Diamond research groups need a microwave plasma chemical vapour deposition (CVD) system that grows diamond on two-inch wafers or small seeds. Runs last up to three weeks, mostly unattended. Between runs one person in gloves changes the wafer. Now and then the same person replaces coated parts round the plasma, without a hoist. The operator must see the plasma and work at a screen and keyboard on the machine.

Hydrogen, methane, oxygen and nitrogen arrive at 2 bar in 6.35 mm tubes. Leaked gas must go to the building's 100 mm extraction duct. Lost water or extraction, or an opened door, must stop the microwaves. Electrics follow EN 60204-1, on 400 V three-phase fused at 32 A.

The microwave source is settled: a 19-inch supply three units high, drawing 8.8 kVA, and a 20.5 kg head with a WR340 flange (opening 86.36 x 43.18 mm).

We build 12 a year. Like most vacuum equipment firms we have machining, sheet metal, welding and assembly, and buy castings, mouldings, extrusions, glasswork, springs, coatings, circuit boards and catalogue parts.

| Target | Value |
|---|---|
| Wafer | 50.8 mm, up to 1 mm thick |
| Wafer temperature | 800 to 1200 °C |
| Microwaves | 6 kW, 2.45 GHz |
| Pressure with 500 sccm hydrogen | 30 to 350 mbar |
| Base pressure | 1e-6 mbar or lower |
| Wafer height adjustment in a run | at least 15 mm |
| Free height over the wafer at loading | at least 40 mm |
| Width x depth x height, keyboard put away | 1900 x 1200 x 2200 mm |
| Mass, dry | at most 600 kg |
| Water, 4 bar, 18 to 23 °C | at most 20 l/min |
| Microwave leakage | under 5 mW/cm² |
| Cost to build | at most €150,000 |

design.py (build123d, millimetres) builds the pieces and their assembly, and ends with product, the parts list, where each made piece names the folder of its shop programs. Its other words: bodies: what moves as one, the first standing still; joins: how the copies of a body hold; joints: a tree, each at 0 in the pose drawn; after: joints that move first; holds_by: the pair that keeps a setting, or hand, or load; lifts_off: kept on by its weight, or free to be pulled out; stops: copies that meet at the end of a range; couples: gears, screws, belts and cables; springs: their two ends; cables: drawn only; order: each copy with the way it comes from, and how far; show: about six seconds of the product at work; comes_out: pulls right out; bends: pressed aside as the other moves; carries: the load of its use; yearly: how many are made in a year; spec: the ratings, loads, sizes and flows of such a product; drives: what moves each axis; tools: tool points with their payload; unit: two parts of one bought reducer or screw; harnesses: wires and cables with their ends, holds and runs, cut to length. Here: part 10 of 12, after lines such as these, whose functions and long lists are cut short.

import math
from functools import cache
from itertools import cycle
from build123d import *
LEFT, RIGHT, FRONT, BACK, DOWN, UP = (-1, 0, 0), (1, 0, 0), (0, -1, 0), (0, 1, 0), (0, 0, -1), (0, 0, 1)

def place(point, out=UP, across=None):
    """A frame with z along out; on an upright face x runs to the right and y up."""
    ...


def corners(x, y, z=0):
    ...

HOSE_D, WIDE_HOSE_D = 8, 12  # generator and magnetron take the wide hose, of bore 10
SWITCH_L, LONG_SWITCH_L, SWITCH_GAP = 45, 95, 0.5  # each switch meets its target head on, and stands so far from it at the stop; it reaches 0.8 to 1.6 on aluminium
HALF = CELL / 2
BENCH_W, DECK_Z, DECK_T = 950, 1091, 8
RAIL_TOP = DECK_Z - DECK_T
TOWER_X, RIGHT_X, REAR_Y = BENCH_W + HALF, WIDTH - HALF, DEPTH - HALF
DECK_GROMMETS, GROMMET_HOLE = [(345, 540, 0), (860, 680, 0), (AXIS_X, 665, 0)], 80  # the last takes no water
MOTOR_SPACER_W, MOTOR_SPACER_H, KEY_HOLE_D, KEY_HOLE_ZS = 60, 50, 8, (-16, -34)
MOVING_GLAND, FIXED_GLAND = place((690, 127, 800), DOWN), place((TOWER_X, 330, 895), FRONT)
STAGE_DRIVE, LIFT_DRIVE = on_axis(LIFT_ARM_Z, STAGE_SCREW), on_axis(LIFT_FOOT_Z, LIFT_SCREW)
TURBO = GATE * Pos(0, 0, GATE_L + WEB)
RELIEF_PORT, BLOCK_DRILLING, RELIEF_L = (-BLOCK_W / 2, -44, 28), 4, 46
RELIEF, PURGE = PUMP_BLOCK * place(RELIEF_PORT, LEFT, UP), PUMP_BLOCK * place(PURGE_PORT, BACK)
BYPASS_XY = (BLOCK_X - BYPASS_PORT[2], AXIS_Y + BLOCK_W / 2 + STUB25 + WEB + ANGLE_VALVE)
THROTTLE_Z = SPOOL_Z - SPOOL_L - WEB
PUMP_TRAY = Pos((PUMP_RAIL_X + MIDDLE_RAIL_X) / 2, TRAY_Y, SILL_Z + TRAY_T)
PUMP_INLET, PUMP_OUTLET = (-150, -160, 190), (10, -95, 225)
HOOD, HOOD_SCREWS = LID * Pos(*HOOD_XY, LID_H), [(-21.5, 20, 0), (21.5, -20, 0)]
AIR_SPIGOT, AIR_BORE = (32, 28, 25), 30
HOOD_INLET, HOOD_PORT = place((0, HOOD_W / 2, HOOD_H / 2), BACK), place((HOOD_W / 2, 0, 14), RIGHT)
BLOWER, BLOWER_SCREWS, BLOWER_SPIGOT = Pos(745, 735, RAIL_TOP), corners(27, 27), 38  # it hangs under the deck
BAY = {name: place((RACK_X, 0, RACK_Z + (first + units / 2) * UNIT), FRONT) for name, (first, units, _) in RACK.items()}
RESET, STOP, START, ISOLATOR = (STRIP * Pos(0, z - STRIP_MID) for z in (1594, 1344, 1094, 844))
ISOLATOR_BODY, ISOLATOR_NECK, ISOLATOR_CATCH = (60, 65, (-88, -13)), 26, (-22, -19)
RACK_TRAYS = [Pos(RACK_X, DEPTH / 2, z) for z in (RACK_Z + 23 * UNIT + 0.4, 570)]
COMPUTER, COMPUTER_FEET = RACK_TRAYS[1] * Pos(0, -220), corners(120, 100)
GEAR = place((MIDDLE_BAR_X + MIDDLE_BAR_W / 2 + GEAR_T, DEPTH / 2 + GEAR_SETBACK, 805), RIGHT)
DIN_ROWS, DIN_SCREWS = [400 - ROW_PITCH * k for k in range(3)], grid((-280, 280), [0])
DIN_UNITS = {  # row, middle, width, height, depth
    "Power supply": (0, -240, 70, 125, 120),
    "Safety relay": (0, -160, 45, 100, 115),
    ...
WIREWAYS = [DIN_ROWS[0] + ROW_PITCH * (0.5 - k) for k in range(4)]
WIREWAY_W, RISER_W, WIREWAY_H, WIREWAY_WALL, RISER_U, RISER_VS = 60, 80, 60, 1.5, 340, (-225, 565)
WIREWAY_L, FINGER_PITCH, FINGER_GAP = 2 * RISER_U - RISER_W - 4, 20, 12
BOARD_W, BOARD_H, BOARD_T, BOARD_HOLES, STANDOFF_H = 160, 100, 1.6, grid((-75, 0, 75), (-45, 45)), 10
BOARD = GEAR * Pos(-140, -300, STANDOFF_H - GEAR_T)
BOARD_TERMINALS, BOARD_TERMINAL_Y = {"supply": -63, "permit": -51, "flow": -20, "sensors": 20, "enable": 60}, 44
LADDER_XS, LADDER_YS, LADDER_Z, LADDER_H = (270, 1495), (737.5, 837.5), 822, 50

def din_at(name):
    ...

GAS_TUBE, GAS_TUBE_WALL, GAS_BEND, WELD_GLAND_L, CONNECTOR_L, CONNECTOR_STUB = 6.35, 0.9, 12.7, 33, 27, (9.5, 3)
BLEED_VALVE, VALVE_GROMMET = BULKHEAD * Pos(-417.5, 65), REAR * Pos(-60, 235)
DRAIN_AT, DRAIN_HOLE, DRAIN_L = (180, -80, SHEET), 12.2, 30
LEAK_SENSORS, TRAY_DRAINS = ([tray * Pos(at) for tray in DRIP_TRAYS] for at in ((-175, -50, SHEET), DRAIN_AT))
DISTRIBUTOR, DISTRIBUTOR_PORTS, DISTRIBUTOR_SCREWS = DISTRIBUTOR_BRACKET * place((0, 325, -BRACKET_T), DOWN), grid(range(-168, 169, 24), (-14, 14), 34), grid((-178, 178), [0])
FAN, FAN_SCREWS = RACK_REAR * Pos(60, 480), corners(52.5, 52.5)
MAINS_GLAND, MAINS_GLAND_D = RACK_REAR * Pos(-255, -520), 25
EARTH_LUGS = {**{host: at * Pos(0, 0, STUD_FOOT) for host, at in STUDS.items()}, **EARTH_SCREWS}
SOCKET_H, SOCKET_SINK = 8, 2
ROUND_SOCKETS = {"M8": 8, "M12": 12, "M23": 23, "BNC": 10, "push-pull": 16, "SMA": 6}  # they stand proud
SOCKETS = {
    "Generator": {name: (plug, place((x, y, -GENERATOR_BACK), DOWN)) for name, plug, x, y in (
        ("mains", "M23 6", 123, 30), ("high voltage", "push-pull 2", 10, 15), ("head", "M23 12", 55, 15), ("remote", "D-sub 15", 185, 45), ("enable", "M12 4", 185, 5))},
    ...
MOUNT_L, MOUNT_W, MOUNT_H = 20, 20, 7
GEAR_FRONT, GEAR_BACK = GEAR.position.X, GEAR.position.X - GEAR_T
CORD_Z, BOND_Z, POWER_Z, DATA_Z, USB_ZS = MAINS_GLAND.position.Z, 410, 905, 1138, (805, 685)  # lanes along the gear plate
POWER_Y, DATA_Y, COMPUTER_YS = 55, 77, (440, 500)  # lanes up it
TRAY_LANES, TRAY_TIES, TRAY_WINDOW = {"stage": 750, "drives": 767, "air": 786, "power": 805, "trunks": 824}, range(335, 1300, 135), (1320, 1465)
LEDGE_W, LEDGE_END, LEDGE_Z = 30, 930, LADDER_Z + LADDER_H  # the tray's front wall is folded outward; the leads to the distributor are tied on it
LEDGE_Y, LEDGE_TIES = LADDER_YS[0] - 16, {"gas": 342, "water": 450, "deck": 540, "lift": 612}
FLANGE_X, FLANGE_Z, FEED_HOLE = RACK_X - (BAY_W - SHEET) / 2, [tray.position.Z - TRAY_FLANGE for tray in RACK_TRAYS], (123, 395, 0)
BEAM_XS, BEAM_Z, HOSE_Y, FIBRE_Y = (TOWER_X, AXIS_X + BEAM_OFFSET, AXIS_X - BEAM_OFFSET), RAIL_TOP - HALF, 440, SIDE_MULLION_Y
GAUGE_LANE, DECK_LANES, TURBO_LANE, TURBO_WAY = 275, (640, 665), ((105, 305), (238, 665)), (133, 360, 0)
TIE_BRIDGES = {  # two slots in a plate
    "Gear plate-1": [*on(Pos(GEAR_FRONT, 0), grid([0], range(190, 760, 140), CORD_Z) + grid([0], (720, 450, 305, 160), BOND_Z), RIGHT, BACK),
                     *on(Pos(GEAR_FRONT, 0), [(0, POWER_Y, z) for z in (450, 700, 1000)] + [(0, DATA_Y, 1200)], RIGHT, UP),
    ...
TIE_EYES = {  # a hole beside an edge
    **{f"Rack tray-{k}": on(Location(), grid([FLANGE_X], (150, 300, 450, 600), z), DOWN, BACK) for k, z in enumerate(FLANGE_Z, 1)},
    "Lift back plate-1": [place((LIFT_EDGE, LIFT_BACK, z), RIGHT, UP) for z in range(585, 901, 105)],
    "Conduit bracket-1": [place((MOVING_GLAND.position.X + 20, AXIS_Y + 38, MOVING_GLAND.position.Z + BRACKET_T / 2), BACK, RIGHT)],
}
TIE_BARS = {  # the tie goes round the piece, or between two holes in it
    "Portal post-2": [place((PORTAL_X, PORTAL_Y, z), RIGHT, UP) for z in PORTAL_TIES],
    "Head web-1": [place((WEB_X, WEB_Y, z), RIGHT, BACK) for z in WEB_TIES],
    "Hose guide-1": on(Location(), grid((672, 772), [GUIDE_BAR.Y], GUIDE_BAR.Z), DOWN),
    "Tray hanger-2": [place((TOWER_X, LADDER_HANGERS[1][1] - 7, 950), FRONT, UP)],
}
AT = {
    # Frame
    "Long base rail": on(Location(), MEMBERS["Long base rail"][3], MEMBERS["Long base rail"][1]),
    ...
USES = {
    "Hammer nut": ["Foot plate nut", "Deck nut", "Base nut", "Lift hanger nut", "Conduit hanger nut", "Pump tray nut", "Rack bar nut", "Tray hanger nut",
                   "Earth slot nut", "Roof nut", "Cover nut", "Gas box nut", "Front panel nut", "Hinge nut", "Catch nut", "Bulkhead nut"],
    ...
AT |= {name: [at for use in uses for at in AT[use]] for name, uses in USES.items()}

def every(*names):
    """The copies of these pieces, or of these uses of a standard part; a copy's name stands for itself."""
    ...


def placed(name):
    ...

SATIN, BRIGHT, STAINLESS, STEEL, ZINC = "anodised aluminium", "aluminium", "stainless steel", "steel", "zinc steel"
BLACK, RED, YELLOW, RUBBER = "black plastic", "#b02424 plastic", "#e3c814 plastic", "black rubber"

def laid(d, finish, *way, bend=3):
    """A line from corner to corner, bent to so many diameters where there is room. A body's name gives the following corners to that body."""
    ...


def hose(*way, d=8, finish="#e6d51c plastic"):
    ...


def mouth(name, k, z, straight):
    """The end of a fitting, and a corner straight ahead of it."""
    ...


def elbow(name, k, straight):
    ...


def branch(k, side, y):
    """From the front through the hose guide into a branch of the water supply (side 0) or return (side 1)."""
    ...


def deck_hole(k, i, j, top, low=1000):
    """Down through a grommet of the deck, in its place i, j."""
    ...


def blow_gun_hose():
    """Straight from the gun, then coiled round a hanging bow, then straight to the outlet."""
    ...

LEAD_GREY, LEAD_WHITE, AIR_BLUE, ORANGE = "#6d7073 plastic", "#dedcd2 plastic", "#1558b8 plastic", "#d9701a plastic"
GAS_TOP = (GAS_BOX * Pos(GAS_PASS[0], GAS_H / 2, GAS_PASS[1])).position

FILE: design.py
# Water, 4 bar, 18 l/min: solenoid valve, seven branches, check valve. Each branch is set at its valve and returns through a flow switch:
# generator 5 l/min, magnetron with its load 4, stage 4, base 1.5, lid 1.5, probe 1, turbopump 1. Either leak sensor drops the solenoid valve.
# The lines to the head slide in their grommets
WATER_LINES = [
    hose("magnetron", (1048, 280, 1653), "frame", (920, 280, 1655), (925, 412, 1585), (812, 460, 1340), *deck_hole(1, 2, 1, 1200), *branch(1, 0, 540), d=WIDE_HOSE_D, finish=ORANGE),
    hose("magnetron", (1018, 380, 1645), "frame", (935, 380, 1645), (803, 490, 1340), *deck_hole(1, 0, 2, 1200), *branch(1, 1, 440), d=WIDE_HOSE_D, finish=RUBBER),
    *[line for k in (0, 1) for line in (
        hose(*elbow("Generator elbow", k, 30)[:1 + k], (1003, 695 + 20 * k, 1320 + 20 * k), (1003, 695 + 20 * k, 750 + 130 * k), (1003, 490, 750 + 130 * k), *branch(0, k, 490), d=WIDE_HOSE_D, finish=ORANGE),
        hose(*mouth("Base fitting", k, 20, 100 - 20 * k), (770, 480 - 20 * k, 1105), *deck_hole(1, k - 2, -k, 1215), *branch(3, k, 560)),
        hose("head", *elbow("Lid elbow", k, (60, 28)[k]), *[(388, 295, 1431)][:k], (445 - 15 * k, 370, 1431), "frame", (445 - 15 * k, 535, 1400),
             (430 - 15 * k, 535, 1230), *deck_hole(0, 3, k, 1150, 940 + 40 * k), *branch(4, k, 560)),
        hose("head", *mouth("Probe fitting", k, 20, 70), (387, 255, 1777 + 13 * k), "frame", (322 + 3 * k, 455 + 9 * k, 1898), (403 + 3 * k, 496 + 9 * k, 1700), (403 + 3 * k, 496 + 9 * k, 1280),
             *deck_hole(0, 2, k - 2, 1170, 910 + 40 * k), *branch(5, k, 540)),
        hose(*mouth("Turbo fitting", k, 20, 18), ((205, 90, 1150), (190, 100, 1146))[k], (262 - 8 * k, 88 + 8 * k, 1112), (272 - 10 * k, 200, 1098), (296 - 10 * k, 310, 1098), (322 - 10 * k, 385, 1098),
             *deck_hole(0, -k, -1, 1245, 880 + 40 * k), *branch(6, k, 560)))],
    laid(4, LEAD_WHITE, "head", (530, 186, 1801), (500, 197, 1803), (490, 195, 1757), (445, 195, 1760), (392, 266, 1790), "frame", (329, 474, 1898), (409, 514, 1700), (409, 514, 1280),
         *deck_hole(0, 2, 2, 1170, 680), (915, 660, 680), *mouth("Bleed valve", 0, -38, -90)[::-1], bend=20),  # the probe's bleed; its valve is opened only to fill the loop
    laid(4, LEAD_WHITE, (BLEED_VALVE * Pos(0, -5, -30)).position, (915, 868.5, 620), (915, 835, 580), (930, 835, 540), (930, 835, 370), *mouth("Service port", 2, -22, -18)[::-1], bend=6),
    laid(WIDE_HOSE_D, LEAD_WHITE, *mouth("Tray drain", 0, -DRAIN_L, -40), *mouth("Service port", 4, -22, -36)[::-1]),
    laid(WIDE_HOSE_D, LEAD_WHITE, *mouth("Tray drain", 1, -DRAIN_L, -420), (940, 775, 640), (877.5, 790, 625), (877.5, 790, 555)),  # from the generator's tray into the lower one
]

# Gas, 2 bar: inlet, shut-off valve, filter, flow controller, valve, check valve, manifold, final valve, gas ring.
# Cooling air, 100 m3/h: blower, hose, hood, top short, jar
GAS_LINES = [
    laid(GAS_TUBE, STAINLESS, *mouth("Manifold gland", 0, WELD_GLAND_L, 25), (226, 315, 740), GAS_TOP + (0, -10, -52), GAS_TOP + (0, -10, 60), (138, 465, 852), (138, 465, 1020), (860, 465, 1020),
         *deck_hole(1, 0, -3, 1249, 1020)[::-1], *mouth("Reactor gland", 0, WELD_GLAND_L, 25)[::-1]),
    hose((PUMP_TRAY * Pos(PUMP_OUTLET)).position, *mouth("Service port", 3, -22, -283)[::-1], d=12, finish=RUBBER),
    hose(*[(RELIEF * Pos(0, 0, RELIEF_L + along)).position for along in (0, 50)], (356, 410, 1200), *deck_hole(0, 1, -1, 1200, 520), (880, 640, 520), *mouth("Service port", 5, -22, -120)[::-1],
         d=6, finish=LEAD_WHITE),  # relief valve
    laid(38, LEAD_GREY, "head", *[(HOOD * HOOD_INLET * Pos(0, 0, AIR_SPIGOT[2] + along)).position for along in (0, 45)], "frame", (735, 520, 1450), (745, 800, 1400),
         *[(BLOWER * Pos(0, 0, BLOWER_SPIGOT + along)).position for along in (70, 0)], bend=4),  # wire-ribbed ducting; its bow is the slack for the head's lift
    blow_gun_hose(),
]

KEY_CORD = laid(2, RUBBER, "gas door", (-42, 355, 490), (-48, 378, 438), (-48, 385, 380), (-50, 505, 305), (-50, 515, 262), (-46, 455, 320), (-42, 400, 390), (-42, 337, 451), bend=20)  # of the latch's key
CABLES = [*WATER_LINES, *GAS_LINES, KEY_CORD]


# ======== Wiring
# 400 V, 3 phases, N and PE, 32 A from the building: cord, gland, isolator Q0, and three breakers, linked by twin ferrules. Every load leaves from the terminal row X1.
#   F1, C16, L1 to L3: contactor K1, generator (13 A), high-voltage and head cables, magnetron. Both contactors are fed from below.
#   F2, D6, L1: jar blower (2.5 A); contactor K2, dry pump (2 A).    F3, D6, L2: 24 V supply G1 (2.5 A), computer, monitor.
# 24 V, 20 A from G1, its minus earthed, through the channels of the fuse module F4:
#   1 (2 A): controller A1.    2 (2 A): safety relay K0, and through its contacts K1 and the controller's outputs for K2 and the valve island Y1.
#   3 (6 A): through K0 to the drives T1 to T3 of lift, throttle and stage, each with a motor and an encoder cable.
#   4 (1 A): interlock board.    5 (2.5 A): field distributor, with its sensors, gauges, pilots and flow controllers.
#   6 (1 A): panel instruments.    7 (1 A): rack fan.    8 (16 A): turbopump (12.5 A at run-up).
# Stop button, reset, cooling air, and the switches of head, flange and both doors are inputs of K0, which also gives the interlock board its permit.
# Flow, leak, hydrogen and exhaust switches and the lift's upper switch reach board and controller by a master cable each; the board enables the generator.
# The bench's leak sensor feeds the water valve through a relay of the controller, which the rack's sensor drops. Screens are earthed at the gear plate's end, and in the motors' plugs.
PLUG_L = {"M8": 30, "M12 power": 46, "M12": 40, "M23": 64, "C13": 44, "D-sub": 34, "RJ45": 22, "USB-A": 24, "HDMI": 30, "push-pull": 34, "SMA": 14, "ring": 11, "spade": 12, "ferrule": 5}
TIE_POINTS = [(copy, *map(tuple, (Plane(at * Pos(0, 0, high)).origin, Plane(at).z_dir, Plane(at).x_dir)), high > 0) for high, places in (
    (0, [(copy, at) for kind in (TIE_BRIDGES, TIE_EYES, TIE_BARS) for copy, places in kind.items() for at in places]), (MOUNT_H, placed("Tie mount"))) for copy, at in places]
TIE_REACH, TIE_ASIDE, TIE_GAP = 16, 11, 40  # a bundle so far over or beside a tie point is tied there; a branch that leaves so near it leaves from the tie
WIRE_BEND, HOSE_BEND, CABLE_BEND, THICK_BEND = 18, 24, 36, 60
DRESSED, DRESSED_L, TIED_L = {"dressed": True}, 350, 200


def spot(point):
    return tuple(round(v, 1) + 0 for v in point)


def ahead(point, way, length):
    return spot(p + w * length for p, w in zip(point, way))


def heading(a, b):
    return tuple((q - p) / math.dist(a, b) for p, q in zip(a, b))


def dot(a, b):
    return sum(p * q for p, q in zip(a, b))


def end(copy, by, at, out, **more):
    return {"on": every(copy)[0], "by": by, "at": spot(at), "out": tuple(out), **more}


def end_at(copy, by, frame, **more):
    return end(copy, by, frame.position, Plane(frame).z_dir, row=tuple(Plane(frame).z_dir.cross(Vector(more["exit"])) if "exit" in more else Plane(frame).x_dir), **more)


def plug(copy, frame, use, unit=None, **more):
    """In a socket of the unit that stands at frame."""
    by, at = SOCKETS[unit or copy][use]
    return end_at(copy, by, frame * at * Pos(0, 0, SOCKET_H * (by.split()[0] in ROUND_SOCKETS)), **more)


def lug(host):
    """A ring terminal on the host's earth stud, or under its earth screw."""
    at, posts = Plane(EARTH_LUGS[host]), every("Earth stud", "Strip earth stud", "Earth screw")
    return end(posts[list(EARTH_LUGS).index(host)], "ring M6", at.origin, at.x_dir, row=tuple(at.z_dir))


def tail(at):
    """Where the free length starts behind an end."""
    length = next((length for family, length in PLUG_L.items() if at.get("by", "ferrule").startswith(family)), 0)
    return ahead(ahead(at["at"], at["out"], 0.6 * length), at["exit"], 8) if "exit" in at else ahead(at["at"], at.get("out", UP), length)


def in_gland(copy, at):
    return {"by": copy, "at": spot(at.position), "along": tuple(Plane(at).z_dir)}


def slack(length, **more):
    """The run that this stands in is cut to this length; all others are as long as their way."""
    return {"length": length, **more}

def stretches(ends, ways, bend):
    """The straight stretches of the ways, and the glands that they name. A way is a row of points and ends, and runs straight into each end."""
    lines, glands = [], {}
    for way in ways:
        points, words = [], {}
        for item in way:
            if isinstance(item, dict) and "at" not in item:
                words[len(points)] = item
            else:
                points.append(tail(ends[item]) if isinstance(item, str) else item["at"] if isinstance(item, dict) else spot(item))
                glands |= {points[-1]: dict(item)} if isinstance(item, dict) else {}
        for k, (a, b) in enumerate(zip(points, points[1:]), 1):
            corners = [ahead(here, out, bend) for item, here, there in ((way[0] if k == 1 else None, a, b), (way[-1] if k == len(points) - 1 else None, b, a))
                       if isinstance(item, str) and (out := ends[item].get("exit", ends[item].get("out"))) and dot(heading(here, there), out) < 0.9]
            lines += [(p, q, words.get(k, {})) for p, q in zip([a, *corners], [*corners, b]) if p != q]
    return lines, glands


def network(ends, ways, bend):
    """The ways as links between points. They join where one starts on another, and take a tie at each tie point that they pass."""
    (lines, holds), links, stops = stretches(ends, ways, bend), {}, set(map(tail, ends.values()))
    for a, b, _ in lines:
        way = heading(a, b)
        for copy, at, normal, along, either_way in TIE_POINTS:
            if 0 < (reach := dot(way, at) - dot(way, a)) < math.dist(a, b) and abs(dot(way, normal)) < 0.02 and (either_way or abs(dot(way, along)) > 0.99):
                over = ahead(a, way, reach)
                foot = ahead(over, normal, -(high := dot(normal, over) - dot(normal, at)))
                if 0 < high < TIE_REACH and math.dist(at, foot) < TIE_ASIDE:
                    holds[over] = {"tie": copy, "at": foot, "along": way, "off": normal}
    points = {*holds, *stops, *(p for line in lines for p in line[:2])}
    for a, b, words in lines:
        row = sorted((p for p in points if math.dist(a, p) + math.dist(p, b) - math.dist(a, b) < 0.002), key=lambda p: math.dist(a, p))
        for p, q in zip(row, row[1:]):
            links.setdefault(p, {})[q] = links.setdefault(q, {})[p] = words
    while spare := [p for p in links if len(links[p]) == 1 and p not in stops]:
        for p in spare:
            del links[next(iter(links.pop(p)))][p]
    return links, holds


def carried(links, leads):
    """For each link, the numbers of the leads that pass it."""
    routes, loads = {next(iter(links)): set()}, {frozenset((p, q)): set() for p in links for q in links[p]}
    for p in (queue := list(routes)):
        for q in links[p].keys() - routes.keys():
            routes[q] = routes[p] | {frozenset((p, q))}
            queue.append(q)
    for k, (a, b, *_) in enumerate(leads):
        for link in routes[a] ^ routes[b]:
            loads[link].add(k)
    return lambda p, q: loads[frozenset((p, q))]


def across(ds):
    return max(sum(sorted(ds)[-2:]), 1.2 * math.hypot(*ds) * (len(ds) > 2))


def way_length(points, bend):
    legs = [math.dist(a, b) for a, b in zip(points, points[1:])]
    turns = [math.acos(min(1, dot(heading(a, b), heading(b, c)))) for a, b, c in zip(points, points[1:], points[2:])]
    return sum(legs) - sum(min(bend * math.tan(turn / 2), a, b) * (2 - turn / math.tan(turn / 2)) for turn, a, b in zip(turns, legs, legs[1:]) if turn > 0.01)


def duct_at(point):
    u, v, w = point[1] - GEAR.position.Y, point[2] - GEAR.position.Z, point[0] - GEAR_FRONT
    if 0 < w < WIREWAY_H and abs(abs(u) - RISER_U) < RISER_W / 2 and RISER_VS[0] < v < RISER_VS[1]:
        return f"Riser-{1 + (u > 0)}"
    return next((f"Wireway-{k}" for k, middle in enumerate(WIREWAYS, 1) if 0 < w < WIREWAY_H and abs(u) < RISER_U and abs(v - middle) < WIREWAY_W / 2), None)


def run(names, points, words, count, jacketed, bend):
    """Wires are dressed along their corners. Cables and hoses spring back: outside the ducts they hang at their length, and long bundles of them are tied."""
    points = [b for a, b, c in zip([None, *points], points, [*points[1:], None]) if not (a and c) or abs(dot(heading(a, b), heading(b, c))) < 0.9999]
    length, (a, b) = way_length(points, bend), max(zip(points, points[1:]), key=lambda leg: math.dist(*leg))
    duct, *others = {duct_at(ahead(a, heading(a, b), math.dist(a, b) * share)) for share in (0.15, 0.85)}
    ducted = duct and not others and (math.dist(a, b) > 0.7 * length or all(map(duct_at, points))) and (jacketed or length > DRESSED_L / 2)
    if ducted or all(map(duct_at, points)) or words.get("dressed") or not (jacketed or length > DRESSED_L or "length" in words):
        return {"via": [names[0], 0, *points[1:-1], names[1]], "dressed": True, **({"in": duct} if ducted else {}), **words}
    guides = [p for p in points if min(math.dist(p, points[0]), math.dist(p, points[-1])) > bend + 1]
    cover = {"cover": "ties"} if count > 3 and length > TIED_L else {}
    return {"via": [names[0], words.pop("length", round(length)), *guides, names[1]], **cover, **words}


def runs_of(ends, ways, leads, riser, bend):
    """Holds and runs. Where ways join, the breakout stands one bend back on the stem: the link that shares leads with most of the others, or in a duct the one toward the riser."""
    links, places = network(ends, ways, bend)
    load, names, holds, runs, merged = carried(links, leads), {tail(at): name for name, at in ends.items()}, {}, [], set()
    for point, hold in places.items():
        if "tie" in hold:
            hold["at"] = ahead(hold["at"], hold.pop("off"), max(across([leads[k][2] for k in load(point, q)]) for q in links[point]) / 2 + 0.5)
        names[point] = f"{'tie' if 'tie' in hold else 'gland'} {len(holds) + 1}"
        holds[names[point]] = hold

    def onward(*points):
        return points if points[-1] in names or len(links[points[-1]]) > 2 else onward(*points, *(q for q in links[points[-1]] if q != points[-2]))

    def jacketed(way):
        return any(leads[k][3] for k in load(*way[:2]))

    def stem(point):
        if duct_at(point) in every("Wireway"):
            return onward(point, min(links[point], key=lambda q: abs(q[1] - GEAR.position.Y - riser)))
        return onward(point, max(links[point], key=lambda q: (sum(bool(load(point, q) & load(point, r)) for r in links[point]), len(load(point, q)))))

    @cache
    def outlet(point):
        """The end or hold from which runs leave for this point, and the points on the way."""
        if point in names:
            return names[point], [places[point]["at"] if point in places else point]
        way = stem(point)
        room, last = math.dist(*way[:2]), way[-1]
        back = bend if any(jacketed((point, q)) for q in links[point] if abs(dot(heading(point, q), heading(*way[:2]))) < 0.9999) else WIRE_BEND
        branch = last not in names and stem(last)[-1] != point
        in_line = branch and len(way) == 2 and dot(heading(point, last), heading(*stem(last)[:2])) > 0.9999
        if len(way) == 2 and (room < back + 10 and branch and not in_line or room < back + TIE_GAP and (last in places or "along" in ends.get(names.get(last), ()))):
            merged.add(frozenset((point, last)))
            return outlet(last)[0], [*outlet(last)[1], point]
        at = ahead(point, heading(*way[:2]), back if in_line else min(back, room / 2))
        holds[name := f"fork {len(holds) + 1}"] = {"at": at, "along": heading(*way[:2])}
        return name, [at, point]

    def leaving(way):
        name, points = outlet(way[0])
        return name, points[:1] if way[0] not in names and stem(way[0]) == way else points

    stops = [p for p in links if p in names or len(links[p]) > 2]
    for way in [way for way in (onward(p, q) for p in stops for q in links[p]) if way[0] < way[-1]]:
        (a, start), (b, finish) = leaving(way), leaving(way[::-1])
        if frozenset((way[0], way[-1])) not in merged:
            words = {key: word for p, q in zip(way, way[1:]) for key, word in links[p][q].items()}
            runs.append(run((a, b), [*start, *way[1:-1], *finish[::-1]], words, len(load(*way[:2])), jacketed(way), bend))
    return holds, runs


# ---- Terminals on the gear plate: for each unit its tiers, as side (1 on top), height over the plate, place off the unit's middle, pitch, and pins from the front to the rear
def numbered(prefix, count, suffix=""):
    return [f"{prefix}{k}{suffix}" for k in range(1, count + 1)]


TERMINALS = {
    "G1": ("Power supply", [(-1, 16, -20, 8, "L N PE"), (-1, 27, 20, 8, "+ - -E")]),
    "K0": ("Safety relay", [(1, 44, -5, 5, "T1 T2 I1 I2 I3 O1 M"), (-1, 20, 0, 7.5, "A1 A2 13 14 23 24"), (-1, 30, 0, 5, "T3 I13")]),
    **{f"T{k}": (f"{name} drive", [(-1, 20, 0, 20, "V+ V-")]) for k, name in enumerate(("Lift", "Throttle", "Stage"), 1)},
    "A1": ("Controller", [(1, 44, -88, 4, "S+ I1 Q2 S-"), (-1, 22, -88, 6, "1L+ Q1"), (-1, 27, 10, 5, "L+ M 2L+ 2M"), (-1, 18, 50, 5, "A B SG")]),
    **{f"F{k}": (f"{name} breaker", [(1, 16, 0, 18, "1 3 5"[:2 * poles]), (-1, 16, 0, 18, "2 4 6"[:2 * poles])]) for k, name, poles in ((1, "Generator", 3), (2, "Pump", 2), (3, "Control", 2))},
    **{f"K{k}": (name, [(1, 16, 0, 15, "1 3 5"), (-1, 16, 0, 15, "2 4 6"), (1, 34, 0, 11, "A1 A2 21 22")]) for k, name in enumerate(USES["Contactor"], 1)},
    "X1": ("Terminal row", [(side, high, 0, 6, numbered("", 30, clamp)) for side, high, clamp in ((1, 16, "a"), (-1, 34, "b"), (-1, 16, "c"))]),
    "F4": ("Fuse module", [(1, 30, 0, 8, "+ - 2+ 2- 3+ 3- 1+ 1- 5+ 5-"), (1, 18, 20, 8, "6+ 6-"), (-1, 22, 20, 8, "8+ 8-")]),
    "XE": ("Earth terminals", [(1, 22, 0, 7.5, numbered("", 12, "a")), (-1, 34, 0, 7.5, numbered("", 12, "b"))]),
}
CLAMP_PITCH = 4


def gear(u, v, w):
    return spot((GEAR_FRONT + w, GEAR.position.Y + u, GEAR.position.Z + v))


def unit_edge(use, side):
    """How high a unit's top or underside lies on the gear plate."""
    row, _, _, height, _ = DIN_UNITS[use]
    return DIN_ROWS[row] + side * height / 2


def pin_place(terminal):
    """Its place along the rail, its side, its height over the plate, and the duct that it looks at."""
    unit, pin = terminal.split(".")
    use, tiers = TERMINALS[unit]
    row, middle = DIN_UNITS[use][:2]
    for side, w, aside, pitch, pins in tiers:
        if pin in (pins := pins.split() if isinstance(pins, str) else pins):
            return middle + aside + pitch * (pins.index(pin) - (len(pins) - 1) / 2), side, w, row + (side < 0)


def din_plug(unit, use):
    return plug(unit, din_at(unit), use)


def clamps(use, side, aside, w, pins):
    """Two columns of terminals that face one slot of the duct, for a cable that keeps its jacket up to them."""
    u, v, rows = DIN_UNITS[use][1] + aside, unit_edge(use, side), math.ceil(len(pins) / 2)
    return end(use, "ferrule", gear(u, v, w), (0, 0, side), pins={pin: gear(u + CLAMP_PITCH * (k % 2 - 0.5), v, w + CLAMP_PITCH * (k // 2 - (rows - 1) / 2)) for k, pin in enumerate(pins)})


def slot_at(u):
    return FINGER_PITCH * round(u / FINGER_PITCH)


def in_lane(lanes, duct, u):
    """lanes: for each duct, how far a harness lies off its middle and over the plate."""
    return gear(u, WIREWAYS[duct] + lanes[duct][0], lanes[duct][1])


def stub(name, u, duct, side, lanes, riser=RISER_U):
    """Along its lane from the riser, and through a slot of the duct to a unit's top or underside."""
    return [in_lane(lanes, duct, riser), in_lane(lanes, duct, u), gear(u, WIREWAYS[duct] - side * (WIREWAY_W / 2 + 4), lanes[duct][1]), name]


def harness(name, after, ends, ways, wires=(), cables=(), lanes=None, riser=RISER_U, bend=CABLE_BEND):
    """A cable to a plug or to clamps on the gear plate leaves its duct by the slot that faces them. One to a row of terminals loses its jacket in the duct, and
    its cores, like single wires, each take the slot nearest their terminal."""
    ends, ways, wires, cables, strips = dict(ends), list(ways), list(wires), [dict(cable) for cable in cables], {}
    for label, at in ends.items():
        if lanes and at.get("by") != "fitting" and at.get("on") in every(*DIN_UNITS):
            duct = min(lanes, key=lambda k: abs(GEAR.position.Z + WIREWAYS[k] - at["at"][2]))
            ways.append([in_lane(lanes, duct, riser), in_lane(lanes, duct, slot_at(at["at"][1] - GEAR.position.Y)), {**DRESSED, "in": every("Wireway")[duct]}, label])
    for cable in cables:
        if (unit := cable["from"]) in TERMINALS:
            terminals = [f"{unit}.{core[1]}" for core in cable["cores"]]
            cable["from"] = label = f"{unit} jackets"
            strips.setdefault((label, pin_place(terminals[0])[3]), []).extend(slot_at(pin_place(terminal)[0]) for terminal in terminals)
            wires += [[net, f"{label}.{pin}", f"{unit}.{pin}", f"{cable['kind'].split()[0].split('x')[1]} mm2 {colour}", amps] for net, pin, _, colour, amps in cable["cores"]]
    for (label, duct), slots in strips.items():
        ends[label] = {"by": "strip", "at": in_lane(lanes, duct, max(slots) + 1.5 * FINGER_PITCH), "along": FRONT}

    def landed(terminal):
        unit, pin = terminal.split(".")
        if unit not in TERMINALS:
            return terminal
        use, (u, side, w, duct) = TERMINALS[unit][0], pin_place(terminal)
        label = f"{unit} {'top' if side > 0 else 'foot'} {round((slot_at(u) - slot_at(DIN_UNITS[use][1] - DIN_UNITS[use][2] / 2)) / FINGER_PITCH) + 1}"
        if label not in ends:
            ends[label] = end(use, "ferrule", gear(slot_at(u), unit_edge(use, side), lanes[duct][1]), (0, 0, side), pins={})
            ways.append(stub(label, slot_at(u), duct, side, lanes, riser))
        ends[label]["pins"][pin] = gear(u, unit_edge(use, side), w)
        return f"{label}.{pin}"

    wires = [[net, landed(a), landed(b), *more] for net, a, b, *more in wires]
    leads = [(a.split(".")[0], b.split(".")[0], 1.8 * math.sqrt(float(size.split()[0])) + 0.5, False) for _, a, b, size, _ in wires] + [(cable["from"], cable["to"], cable["d"], True) for cable in cables]
    holds, runs = runs_of(ends, ways, [(tail(ends[a]), tail(ends[b]), *more) for a, b, *more in leads], riser, bend)
    return {"name": name, "after": after, "ends": ends, "holds": holds, "runs": runs, "wires": wires, "cables": cables}


# ---- Wires and cables. Mains wires are black, N light blue, 24 V dark blue; the sensors' cables follow the M12 colours
M12_COLOURS = dict(zip("12345", ("brown", "white", "blue", "black", "grey")))
CORE_COLOURS = ("white", "brown", "green", "yellow", "grey", "pink", "blue", "red", "black", "violet")  # DIN 47100; from the eleventh they carry a ring
THREE_PHASE, ONE_PHASE = ("brown", "black", "grey", "blue", "green-yellow"), ("brown", "blue", "green-yellow")
SIGNAL, COIL = 0.02, 0.25  # amps
HOSE_BORES = {4: 2.5, 6: 4, 8: 6}


def cable(kind, d, a, b, nets=(), pins_a=(), pins_b=(), amps=SIGNAL, colours=CORE_COLOURS):
    """A cable's cores in order; only those of a supply carry its amps where that is a pair of (supply, signal)."""
    load = [0 if net == "PE" else amps if not isinstance(amps, tuple) else amps[net[0] not in "+0"] for net in nets]
    cores = [[net, str(p), str(q), colour, a] for net, p, q, colour, a in zip(nets, pins_a, pins_b, cycle(colours), load)]
    return {"kind": kind, "d": d, "from": a, "to": b, **({"cores": cores} if cores else {"amps": amps} if "USB" in kind or "ready-made" in kind else {})}


def sensor_cable(a, b, nets, amps=SIGNAL, screened=False, colour="black", flexing=False):
    """nets: on pins 1 to 5, None where a pin is free."""
    pins = [str(k) for k, net in enumerate(nets, 1) if net]
    kind = f"{max(len(pins), 4)}x0.34 {'screened ' * screened}{colour} PUR {'drag chain' if flexing else 'sensor'} cable"
    return cable(kind, round(3.1 + 0.4 * max(len(pins), 4) + 0.5 * screened, 1), a, b, [net for net in nets if net], pins, pins, amps, [M12_COLOURS[pin] for pin in pins])


def pu_hose(a, b, d=4, colour="blue"):
    return cable(f"{colour} PU hose {d}x{HOSE_BORES[d]}", d, a, b)


def chain(net, size, amps, *terminals):
    """From terminal to terminal; two wires that meet share a twin ferrule or a twin clamp."""
    return [[net, a, b, size, amps] for a, b in zip(terminals, terminals[1:])]


def earth(a, b, kind="6 mm2"):
    return ["PE", a, b, f"{kind} green-yellow", 0]


def control(net, *terminals, amps=SIGNAL, mm2=0.75):
    """Its insulation is rated for the mains wires that share its duct."""
    return chain(net, f"{mm2} mm2 600 V {'white' if net == '0V' else 'dark blue'}", amps, *terminals)


# ---- The field distributor's ports, from the left, with the nets on their pins
WATER_CHANNELS = ("GEN", "MAG", "STAGE", "BASE", "LID", "PROBE", "TURBO")
CHANNELS = (*WATER_CHANNELS, "LEAK", "H2", "EXH", "SHUT")
SAFETY_INPUTS = ("AIR", *[f"{name} {k}" for name in ("HEAD", "FLANGE", "GAS DOOR") for k in (1, 2)])
PLUS = "+24V 5"
PORTS = {
    "exhaust": (PLUS, None, None, "EXH"), "hydrogen": (PLUS, None, "0V", "H2"), "gas door": (PLUS, "GAS DOOR 2", "0V", "GAS DOOR 1"), "flow controllers": (PLUS, "MFC B", "0V", "MFC A"),
    "leak": (PLUS, None, "0V", "LEAK"), "water valve": (None, None, "0V", "WATER"), **{f"flow {name.lower()}": (PLUS, None, None, name) for name in reversed(WATER_CHANNELS)},
    **{name: (PLUS, "AGND", "0V", name.upper()) for name in ("pirani", "cathode", "capacitance", "light")},
    "purge": (None, None, "0V", "PURGE"), "bypass": (None, None, "0V", "BYPASS"), "gate": (PLUS, "GATE OPEN", "0V", "GATE SHUT", "GATE"),
    "air": (PLUS, None, None, "AIR"), **{name: (PLUS, f"{name.upper()} 2", "0V", f"{name.upper()} 1") for name in ("flange", "head")}, "turbo signals": (None, "TURBO B", "0V", "TURBO A"),
    "lowered": (PLUS, None, "0V", "LOWERED"), "shut": (PLUS, None, "0V", "SHUT"), "home": (PLUS, None, "0V", "HOME"), **{f"lock {k}": (PLUS, None, "0V", f"LOCK {k}") for k in (1, 2)},
}
PORT_AT = dict(zip(PORTS, sorted((DISTRIBUTOR * Pos(at) for at in DISTRIBUTOR_PORTS), key=lambda at: spot(at.position))))
SCREENED = ("flow controllers", "pirani", "cathode", "capacitance", "turbo signals", "light")
LOADS = {"flow controllers": (0.7, SIGNAL), "cathode": (0.1, SIGNAL), "hydrogen": (0.1, SIGNAL), "purge": 0.2, "bypass": 0.1, "gate": 0.1, "water valve": 0.35, "leak": 0.35}


def ledge(name):
    """From the front over the tray's ledge, toward the distributor."""
    return [(LEDGE_TIES[name], LEDGE_Y + y, LEDGE_Z + 9) for y in (-50, 20)]


def field_harness(name, devices, ways, ends={}, wires=(), cables=(), flexing=(), **more):
    """Each device's lead is cut to length, and takes a numbered plug for the distributor; the leads part at the end of the first way."""
    plugs = {f"{device} port": end_at("Field distributor", f"M12 {max(len(PORTS[device]), 4)}", PORT_AT[device], keyed="numbered sleeve", fitted_in_place=True) for device in devices}
    leads = [sensor_cable(f"{device} port", device, PORTS[device], LOADS.get(device, SIGNAL), device in SCREENED, "white" if device in ("pirani", "capacitance") else "black", device in flexing) for device in devices]
    return harness(name, PIPED, {**devices, **plugs, **ends}, [*ways, *[[ways[0][-1], port] for port in plugs]], wires, [*leads, *cables], **more)


def switch_end(use, length=SWITCH_L, k=0):
    return end_at(every(use)[k], "lead", AT[use][k] * Pos(0, 0, length))


def fitting(use, k, mouth):
    return end_at(every(use)[k], "fitting", AT[use][k] * mouth)


def lane(name, x):
    return x, TRAY_LANES[name], LADDER_Z + 11


def back(y, z, lift=7):
    """On the gear plate's back."""
    return GEAR_BACK - lift, y, z


def through(duct, lanes, u, v, x):
    """From x behind the gear plate through a duct's grommet, so far off its middle, and into its lane."""
    corner = gear(RISER_U + u, WIREWAYS[duct] + v, lanes[duct][1])
    return [(x, *corner[1:]), corner, in_lane(lanes, duct, RISER_U - 45), in_lane(lanes, duct, -RISER_U)]


ELBOW_MOUTH, PORT_MOUTH = place((23, 0, 29), RIGHT), place((0, 0, -22), DOWN)
DUCTED, PIPED = every("Wireway screw")[-1], every("Service port nut")[-1]  # the steps after which the rack and the bench are wired

# ---- Mains
PHASES, ISOLATOR_POLES = ("L1", "L2", "L3", "N"), (-21, -7, 7, 21)
MAINS_LANES, CORD_LANES = {1: (-14, 16), 2: (12, 16)}, {3: (18, 34)}
CORD_X, SLEEVED = GEAR_FRONT + 9, {"cover": "sleeve"}


def isolator_end(side, pins):
    at = ISOLATOR * Pos(0, side * ISOLATOR_BODY[1] / 2, -60)
    return end("Isolator body", "ferrule", at.position, (0, 0, side), pins={pin: spot((at * Pos(x, 0)).position) for pin, x in zip(pins, ISOLATOR_POLES)})


MAINS_CORD = harness(
    "Mains cord", "@fan panel",
    {"building": {"by": "open", "at": (900, 1500, 8), "out": RIGHT}, "jacket": {"by": "strip", "at": (CORD_X, POWER_Y, 560), "along": UP}, "Q0 foot": isolator_end(-1, "1357")},
    [["building", slack(1230), (1450, 1400, 8), (1555, 1100, 150), in_gland("Mains gland-1", MAINS_GLAND), (MAINS_GLAND * Pos(0, 0, -55)).position, (CORD_X, 765, CORD_Z), (CORD_X, POWER_Y, CORD_Z), "jacket"],
     ["jacket", SLEEVED, (CORD_X, POWER_Y, 660), SLEEVED, (CORD_X, POWER_Y, 735), (1541.5, 60, 780), "Q0 foot"],
     [(CORD_X, POWER_Y, gear(0, WIREWAYS[3] + 18, 0)[2]), *[in_lane(CORD_LANES, 3, -RISER_U - u) for u in (45, 0)]]],
    [*[[net, f"jacket.{k}", f"Q0 foot.{2 * k - 1}", f"6 mm2 {colour}", 18 if k < 4 else 5] for k, (net, colour) in enumerate(zip(PHASES, THREE_PHASE), 1)], earth("jacket.5", "XE.1b")],
    [cable("5x6 black rubber cable H07RN-F", 15.5, "building", "jacket", (*PHASES, "PE"), range(1, 6), range(1, 6), 18, THREE_PHASE)], CORD_LANES, -RISER_U, THICK_BEND)
MAINS_WIRING = harness(
    "Mains wiring", DUCTED, {"Q0 top": isolator_end(1, "2468")},
    [["Q0 top", (GEAR_FRONT + 7, POWER_Y, 960), (GEAR_FRONT + 7, POWER_Y, 1035), in_lane(MAINS_LANES, 1, POWER_Y - GEAR.position.Y), *[in_lane(MAINS_LANES, duct, -RISER_U) for duct in (1, 2)]]],
    [*chain("L1 on", "6 mm2 black", 18, "Q0 top.2", "F1.1", "F2.1"), *chain("L2 on", "6 mm2 black", 16, "Q0 top.4", "F1.3", "F3.1"), *chain("L3 on", "6 mm2 black", 13, "Q0 top.6", "F1.5"),
     *chain("N on", "6 mm2 light blue", 5, "Q0 top.8", "F2.3", "F3.3"),
     *[wire for k in (1, 2, 3) for wire in (*chain(f"L{k} F1", "4 mm2 black", 13, f"F1.{2 * k}", f"K1.{2 * k}"), *chain(f"L{k} K1", "4 mm2 black", 13, f"K1.{2 * k - 1}", f"X1.{k + 1}a"))],
     *[wire for pole, colour, k in (("L", "black", 1), ("N", "light blue", 2)) for net, amps, *terminals in (
         ("F2", 4.5, f"F2.{2 * k}", f"K2.{2 * k}", f"X1.{9 + k}c"), ("K2", 2, f"K2.{2 * k - 1}", f"X1.{6 + k}a"), ("F3", 3, f"F3.{2 * k}", f"X1.{13 + k}c", f"X1.{17 + k}c"), ("F3", 2.5, f"X1.{13 + k}a", f"G1.{pole}"))
       for wire in chain(f"{pole} {net}", f"1.5 mm2 600 V {colour}", amps, *terminals)],
     *chain("PE", "2.5 mm2 green-yellow", 0, "XE.1a", "G1.PE"), *chain("PE", "2.5 mm2 green-yellow", 0, "XE.2a", *[f"X1.{k}c" for k in (5, 9, 12, 16, 20)])],
    lanes=MAINS_LANES, riser=-RISER_U, bend=WIRE_BEND)

# ---- 24 V supplies and contactor coils, all in the second duct
SUPPLY_WIRING = harness(
    "24 V wiring", DUCTED, {}, [],
    [*control("+24V", "G1.+", "F4.+", amps=20, mm2=6), *control("0V", "G1.-", "F4.-", amps=20, mm2=6), ["0V>PE", "G1.-E", "X1.20a", "2.5 mm2 green-yellow", 0],
     *[wire for k, plus, minus, amps in ((1, "A1.L+", "A1.M", 0.8), (2, "K0.A1", "K0.A2", 1.3), (5, "A1.2L+", "A1.2M", 1.8))
       for wire in (*control(f"+24V {k}", f"F4.{k}+", plus, amps=amps), *control("0V", f"F4.{k}-", minus, amps=amps))],
     *[wire for net, *terminals in (("+24V 3", "F4.3+", "K0.13"), ("+24V drives", "K0.14", "T1.V+", "T2.V+", "T3.V+"), ("0V", "F4.3-", "T3.V-", "T2.V-", "T1.V-")) for wire in control(net, *terminals, amps=4, mm2=1.5)],
     *control("+24V 2", "K0.A1", "K0.23", amps=1), *control("+24V safe", "K0.24", "K1.A1", "A1.1L+", amps=1), *control("PUMP ON", "A1.Q1", "K2.A1", amps=COIL), *control("0V", "K0.A2", "K1.A2", "K2.A2", amps=2 * COIL),
     *control("TEST 3", "K0.T3", "K1.21"), *control("MIRROR 1", "K1.22", "K2.21"), *control("MIRROR 2", "K2.22", "K0.I13")], lanes={1: (16, 27)}, bend=WIRE_BEND)

# ---- Buttons, interlock board, generator, valve island, fan and the rack's leak sensor
CONTROL_LANES, CONTROL_RISER = {0: (0, 44), 2: (14, 44), 3: (8, 44)}, RISER_U + 16
BOARD_REFS = dict(zip(BOARD_TERMINALS, ("J1", "J2", "J3", "J4", "J5")))
BOARD_PINS = dict(zip(CHANNELS, [*[f"flow.{k}" for k in range(5, 0, -1)], *[f"sensors.{k}" for k in range(6, 0, -1)]]))
BOARD_ENDS = {name: {"board": "Interlock board-1", "ref": ref, "at": spot((BOARD * Pos(BOARD_TERMINALS[name], BOARD_TERMINAL_Y + 5, BOARD_T + 4)).position), "out": UP} for name, ref in BOARD_REFS.items()}
BOARD_SLOTS = dict(zip(BOARD_TERMINALS, (-200, -180, -160, -120, -80)))
BUTTONS = {name: end(copy, "ferrule", (at * Pos(0, 0, -depth)).position, BACK, pins={pin: spot((at * Pos(x, y, -depth)).position) for pin, (x, y, _) in zip(pins.split(), corners(4, 4))})
           for name, copy, at, depth, pins in (("stop", "Stop button base", STOP, 45, "11 12 21 22"), ("start", "Start button", START, 38, "13 14 X1 X2"), ("reset", "Reset button", RESET, 38, "13 14 X1 X2"))}
STRIP_X, STRIP_Z = STOP.position.X, in_lane(CONTROL_LANES, 0, 0)[2]
PAIR = "2x0.5 grey control cable", 4.8
CONTROL_WIRING = harness(
    "Control wiring", DUCTED,
    {**BUTTONS, **{name: BOARD_ENDS[name] for name in ("supply", "permit", "enable")}, **{f"generator {use}": plug("Generator", BAY["generator"], use) for use in ("remote", "enable")},
     "fan": end_at("Rack fan", "spade 2.8", FAN * place((-60, 40, -12), LEFT, BACK), pitch=8, after="@fan panel"), "leak": end_at("Leak sensor-2", "lead", LEAK_SENSORS[1] * Pos(0, 0, 12)),
     "A1 valves": din_plug("Controller", "valves"), "A1 remote": din_plug("Controller", "remote"), "Y1 coils": din_plug("Valve island", "coils"), "A1 leak": clamps("Controller", 1, 10, 30, ("L+", "L-", "I2")),
     "K0 permit": clamps("Safety relay", 1, 18, 44, ("33", "34")), "F4 board": clamps("Fuse module", -1, -40, 44, ("4+", "4-")), "F4 fan": clamps("Fuse module", -1, -20, 44, ("7+", "7-"))},
    [["stop", (STRIP_X, DATA_Y, STOP.position.Z), (STRIP_X, DATA_Y, STRIP_Z), in_lane(CONTROL_LANES, 0, -RISER_U), *[in_lane(CONTROL_LANES, duct, CONTROL_RISER) for duct in (0, 3)]],
     [(STRIP_X, DATA_Y, STRIP_Z), (STRIP_X, DATA_Y, 1290), (GEAR_FRONT + 4, DATA_Y, 1250), (GEAR_FRONT + 4, DATA_Y, 1160), "start"],
     [(STRIP_X, DATA_Y, STOP.position.Z), (STRIP_X, DATA_Y, 1400), (STRIP_X, 25, 1430), (STRIP_X, 25, 1520), (STRIP_X, 61, 1555), "reset"],
     *[stub(name, BOARD_SLOTS[name], 3, 1, CONTROL_LANES, CONTROL_RISER) for name in ("supply", "permit", "enable")],
     [in_lane(CONTROL_LANES, 0, CONTROL_RISER), DRESSED, (1465, 828, STRIP_Z), (1421.5, 828, STRIP_Z), (1421.5, 765, 1310), "generator remote"], [(1421.5, 765, 1310), "generator enable"],
     [(1465, 828, STRIP_Z), (1420, 868, 1325), slack(270), "fan"], [(1465, 828, STRIP_Z), (1400, 800, 1280), (1061, 775, 1275), "leak"]],
    [*control("TEST 1", "stop.11", "K0.T1", "reset.13"), *control("TEST 2", "stop.21", "K0.T2"), *control("STOP 1", "stop.12", "K0.I1"), *control("STOP 2", "stop.22", "K0.I2"),
     *control("RESET", "reset.14", "K0.I3"), *control("RESET LAMP", "K0.O1", "reset.X1"), *control("0V", "K0.M", "reset.X2"),
     *control("+24V 1", "A1.S+", "start.13"), *control("START", "start.14", "A1.I1"), *control("START LAMP", "A1.Q2", "start.X1"), *control("0V", "A1.S-", "start.X2")],
    [cable("ready-made 15x0.14 grey valve island cable", 6, "A1 valves", "Y1 coils", amps=0.4),  # pins 1 to 10: the coils; 14, 15: 0 V
     cable("ready-made 8x0.14 screened remote-control cable", 5.7, "A1 remote", "generator remote"),  # pins 1 to 8: start, reset, ready, common; set, forward and reflected power, their ground
     cable(*PAIR, "F4 board", "supply", ("+24V 4>VIN", "0V>GND"), ("4+", "4-"), (1, 2), 0.15, ONE_PHASE), cable(*PAIR, "K0 permit", "permit", ("+24V board>+24V", "CHAIN0"), (33, 34), (2, 1)),
     cable(*PAIR, "enable", "generator enable", ("ENABLE_A", "ENABLE_B"), (2, 1), (1, 4)), cable(*PAIR, "F4 fan", "fan", ("+24V 7", "0V"), ("7+", "7-"), (1, 2), 0.2, ONE_PHASE),
     cable("4x0.34 black PUR sensor cable", 4.7, "A1 leak", "leak", ("+24V 1", "0V", "RACK LEAK"), ("L+", "L-", "I2"), (1, 3, 4), colours=("brown", "blue", "black"))], CONTROL_LANES, CONTROL_RISER)
STEP_PINS = ("STEP", "DIR", "ENA", "ALM", "COM")


def drive_link(k, name):
    """Over an arch in the top duct; each reaches over the one before it."""
    ends = {"controller": clamps("Controller", 1, FINGER_PITCH * k - 50, 24, STEP_PINS), "drive": clamps(f"{name} drive", 1, 10, 24, STEP_PINS)}
    return harness(f"{name} drive link", DUCTED, ends, [["controller", *[(*at["at"][:2], GEAR.position.Z + WIREWAYS[0] + 10 * k) for at in ends.values()], "drive"]],
                   cables=[cable("5x0.25 screened cable", 5.5, *ends, [f"{name} {pin}" for pin in STEP_PINS], STEP_PINS, STEP_PINS)])


DRIVE_LINKS = [drive_link(k, name) for k, name in enumerate(("Stage", "Throttle", "Lift"))]

# ---- The distributor's master cables: the safety switches to the safety relay, the eleven channels to the interlock board, and the process cable to the controller.
# Its pins: 1, 2: +24V 5; 3, 4: 0V; 5 to 15: the eleven channels again; 16 to 34: the other nets of the ports, in their order
TRUNK_LANES, DOOR_X = {1: (-18, 50), 3: (14, 16)}, BEAM_XS[0] - HALF - MOUNT_H - 3
BOARD_TRUNK = cable("12x0.25 grey PUR master cable", 7, "interlock trunk", "board jacket", CHANNELS, range(1, 12), range(1, 12))
TRUNKS = harness(
    "Trunks", PIPED,
    {**{f"{name} trunk": end_at("Field distributor", "lead", DISTRIBUTOR * place((-190, y, 13), LEFT)) for name, y in (("interlock", -14), ("safety", 0), ("process", 14))},
     "door": end("Door interlock", "lead", (943, 34.5, 980), BACK, after="Door interlock-1"), "A1 field": din_plug("Controller", "field"),
     "K0 field": clamps("Safety relay", -1, 18, 46, numbered("I", 10)[3:]), "K0 door": clamps("Safety relay", -1, 0, 46, ("I11", "I12", "S+", "S-")),
     "board jacket": {"by": "strip", "at": in_lane(TRUNK_LANES, 3, BOARD_SLOTS["sensors"] + 1.5 * FINGER_PITCH), "along": FRONT}, **{name: BOARD_ENDS[name] for name in ("flow", "sensors")}},
    [["safety trunk", (740, 879, 940), (860, 879, 940), (935, 830, 900), lane("trunks", 1060), lane("trunks", 1385), (1395, 815, 636), *through(3, TRUNK_LANES, 6, 6, 1440)],
     *[[(740, 879, 940), f"{name} trunk"] for name in ("interlock", "process")], *[stub(name, BOARD_SLOTS[name], 3, 1, TRUNK_LANES) for name in ("flow", "sensors")],
     [lane("trunks", 1385), (1390, 822, 1102), *through(1, TRUNK_LANES, 8, 12, 1440)],
     [lane("trunks", 1060), (945, 790, 905), (DOOR_X, 700, 1000), (DOOR_X, 620, BEAM_Z), (DOOR_X, 120, BEAM_Z), "door"]],
    [[net, f"board jacket.{pin}", BOARD_PINS[net], f"0.25 mm2 {colour}", amps] for net, _, pin, colour, amps in BOARD_TRUNK["cores"]],
    [BOARD_TRUNK, cable("ready-made 37x0.14 screened twisted-pair master cable", 10.5, "process trunk", "A1 field", amps=0.9),
     cable("7x0.34 yellow PUR master cable", 6.3, "safety trunk", "K0 field", SAFETY_INPUTS, range(1, 8), numbered("I", 10)[3:]),
     cable("4x0.34 black PUR sensor cable", 4.7, "door", "K0 door", ("DOOR 1", "DOOR 2", "+24V 2", "0V"), (4, 2, 1, 3), ("I11", "I12", "S+", "S-"), colours=("black", "white", "brown", "blue"))],
    TRUNK_LANES, bend=THICK_BEND)

# ---- Power cables and protective earth
POWER_LANES, BOND_LANES, BOND_U = {2: (-8, 38)}, {3: (-6, 34)}, 80
FEED_XY, (SERVICE_XY, WATER_XY, DRY_XY) = spot((RACK_TRAYS[0] * Pos(FEED_HOLE)).position)[:2], [at[:2] for at in DECK_GROMMETS]
ON_DECK, ON_BEAM, UNDER_BEAM, MONITOR_Z = DECK_Z + 7, RAIL_TOP + MOUNT_H + 5, BEAM_Z - HALF - MOUNT_H - 5, 1395


def down(xy, x, y, *zs):
    """Through a grommet, so far off its middle."""
    return [(xy[0] + x, xy[1] + y, z) for z in zs]

def mains_cable(load, first, suffix, amps, pins=("L", "N", "PE")):
    return cable("3x1 black mains cable", 6.6, "X1", load, (f"L {suffix}", f"N {suffix}", "PE"), numbered("", 30, "b")[first - 1:], pins, amps, ONE_PHASE)


BONDED = {"rack bar": "rack bar", "tower cover": "Tower cover-1", "front side cover": "Front side cover-1", "rear side cover": "Rear side cover-1", "reactor": "reactor", "deck beam": "deck beam",
          "bench rear panel": "Bench rear panel-1", "gas box": "Gas box end-2"}
POWER_CABLES = field_harness(
    "Power cables", {"turbo signals": plug("Turbopump case", TURBO, "signals")},
    [[down(DRY_XY, 14, 10, 1010)[0], (590, 720, 960), (594, 750, 954)],
     [*through(2, POWER_LANES, 4, -6, 1380)[::-1], lane("power", 1320), lane("power", 255), (215, 792, 797), "gas box"],
     [(1460, 816, 854), (1400, 842, 890), (*FEED_XY, 960), (*FEED_XY, 1313), "generator"],
     [(1460, 816, 854), (1430, 770, POWER_Z), back(660, POWER_Z), back(POWER_Y, POWER_Z), back(POWER_Y, MONITOR_Z), (1216.5, POWER_Y, MONITOR_Z), (1216.5, 25, 1440), "monitor"],
     [(1360, POWER_Y, MONITOR_Z), (1360, 25, 1440), (1360, 25, 1480), (1360, 86, 1505), "tower cover"],
     [back(POWER_Y, POWER_Z), back(POWER_Y, 665), (1482, 37, 635), "rack bar"],
     [back(COMPUTER_YS[0], POWER_Z), back(COMPUTER_YS[0], 750), (1460, COMPUTER_YS[0], 595), "computer"],
     [lane("power", 1090), (1040, 790, 900), (1030, 720, 1000), (1030, 670, 1095), (TOWER_X, 660, ON_BEAM), (TOWER_X, 590, ON_BEAM)],
     [(TOWER_X, 590, ON_BEAM), slack(500), (1040, 480, 1120), (1000, 330, 1110), "front side cover"], [(TOWER_X, 590, ON_BEAM), slack(400), (1020, 560, 1130), (985, 660, 1135), "rear side cover"],
     [lane("power", 960), (915, 790, 905), (905, 685, 905), (905, 650, 780), (905, 690, 433), "dry pump"], [(915, 790, 905), (930, 810, 999), "blower"],
     [lane("power", 670), (590, 780, 865), (582, 700, 890), *down(DRY_XY, 14, 10, 960, 1130)],
     [down(DRY_XY, 14, 10, 1130)[0], (640, 660, 1120), (720, 560, ON_DECK), (720, 420, ON_DECK), (640, 370, 1105), (617, 333, 1130), "reactor"],
     [down(DRY_XY, 14, 10, 1130)[0], (480, DECK_LANES[1], ON_DECK), *[(*at, ON_DECK) for at in TURBO_LANE[::-1]], (20, 320, 1120), "turbo signals"],
     [(*TURBO_LANE[0], ON_DECK), (20, 290, 1115), (-35, 275, 1145), (-15, 275, 1240), "turbo"],
     [lane("power", 560), (500, 800, 880), (500, 800, 1030), "deck beam"],
     [lane("power", 255), slack(330), (230, 830, 800), "bench rear panel"]],
    {"generator": plug("Generator", BAY["generator"], "mains"), "computer": plug("Computer", COMPUTER, "mains"), "monitor": plug("Monitor", BAY["monitor"], "mains", exit=DOWN),
     "dry pump": plug("Dry pump", PUMP_TRAY, "mains"), "blower": plug("Jar blower", BLOWER, "mains"), "turbo": plug("Turbopump case", TURBO, "supply", exit=BACK), **{name: lug(host) for name, host in BONDED.items()}},
    [earth(f"XE.{k}a", f"{name}.1") for k, name in enumerate(BONDED, 4)],
    [cable("4x2.5 black mains cable", 9.6, "X1", "generator", ("L1 K1", "L2 K1", "L3 K1", "PE"), numbered("", 5, "b")[1:], (1, 2, 4, 3), 13, (*THREE_PHASE[:3], "green-yellow")),
     mains_cable("dry pump", 7, "K2", 2), mains_cable("blower", 10, "F2", 2.5, (1, 2, 3)), mains_cable("computer", 14, "F3", 0.5), mains_cable("monitor", 18, "F3", 0.1),
     cable("2x2.5 black PUR cable", 7.5, "F4", "turbo", ("+24V 8", "0V"), ("8+", "8-"), (1, 3), 12.5, ONE_PHASE)], lanes=POWER_LANES)
BOND_X, BOND_Y = GEAR_FRONT + 5, GEAR.position.Y + BOND_U
CABINET_BONDS = {"gear plate": "Gear plate-1", "tower post": "tower post", "switch strip": "Switch strip-1", "right panel": "Right panel-1", "rack rear panel": "Rack rear panel-1"}
CABINET_EARTH = harness(
    "Cabinet earth", DUCTED, {name: lug(host) for name, host in CABINET_BONDS.items()},
    [[in_lane(BOND_LANES, 3, BOND_U), gear(BOND_U, -250, 34), (BOND_X, BOND_Y, 480), (BOND_X, BOND_Y, BOND_Z)], [gear(BOND_U, -250, 34), gear(0, -255, 6), "gear plate"],
     [(BOND_X, BOND_Y, BOND_Z), (BOND_X, 110, BOND_Z), (1566.5, 80, BOND_Z), (1566.5, 30, 480), "switch strip"], [(1566.5, 80, BOND_Z), (1627.5, 60, 430), "tower post"],
     [(BOND_X, BOND_Y, BOND_Z), (BOND_X, 745, BOND_Z), slack(330), (1570, 800, 490), (1555, 865, 480), "rack rear panel"], [(BOND_X, 620, BOND_Z), slack(420), (1590, 640, 480), (1605, 540, 550), (1620, 470, 510), "right panel"]],
    [earth(f"XE.{k}b", f"{name}.1") for k, name in enumerate(CABINET_BONDS, 7)], lanes=BOND_LANES, riser=BOND_U, bend=WIRE_BEND)
DOOR_BONDS = [harness(name, after, {"frame": lug(fixed), "door": lug(door)}, [["frame", slack(length), *sag, "door"]], [earth("frame.1", "door.1", "4 mm2 flex")])
              for name, after, fixed, door, length, *sag in (("Front door bond", "@front door", "mullion", "Front door-1", 420, (375, 25, 700), (419, 10, 790)),
                                                             ("Gas door bond", every("Gas door leaf screw")[-1], "Gas box shell-1", "Gas box door-1", 520, (30, 790, 360), (0, 748, 480)))]

# ---- Lift, throttle and stage. The conduit carries the stage's cables and its two water hoses in a rolling loop
MOTORS = {"lift": ("Lift motor case", LIFT_DRIVE * Pos(0, 0, -MOTOR_SPACER_H), 2.8, {}), "stage": ("Stage motor case", STAGE_DRIVE * Pos(0, 0, -MOTOR_SPACER_H), 2, {}),
          "throttle": ("Throttle case", Pos(*BYPASS_XY, THROTTLE_Z), 0.7, {"exit": BACK})}
MOTOR_USES = {"phases": ("A+", "A-", "B+", "B-"), "encoder": ("5V", "0V", "EA+", "EA-", "EB+", "EB-")}
LIFT_LANES, STAGE_LANES = {1: (-16, 36)}, {1: (-2, 36)}
GLAND_X, GLAND_Y, GLAND_Z = MOVING_GLAND.position
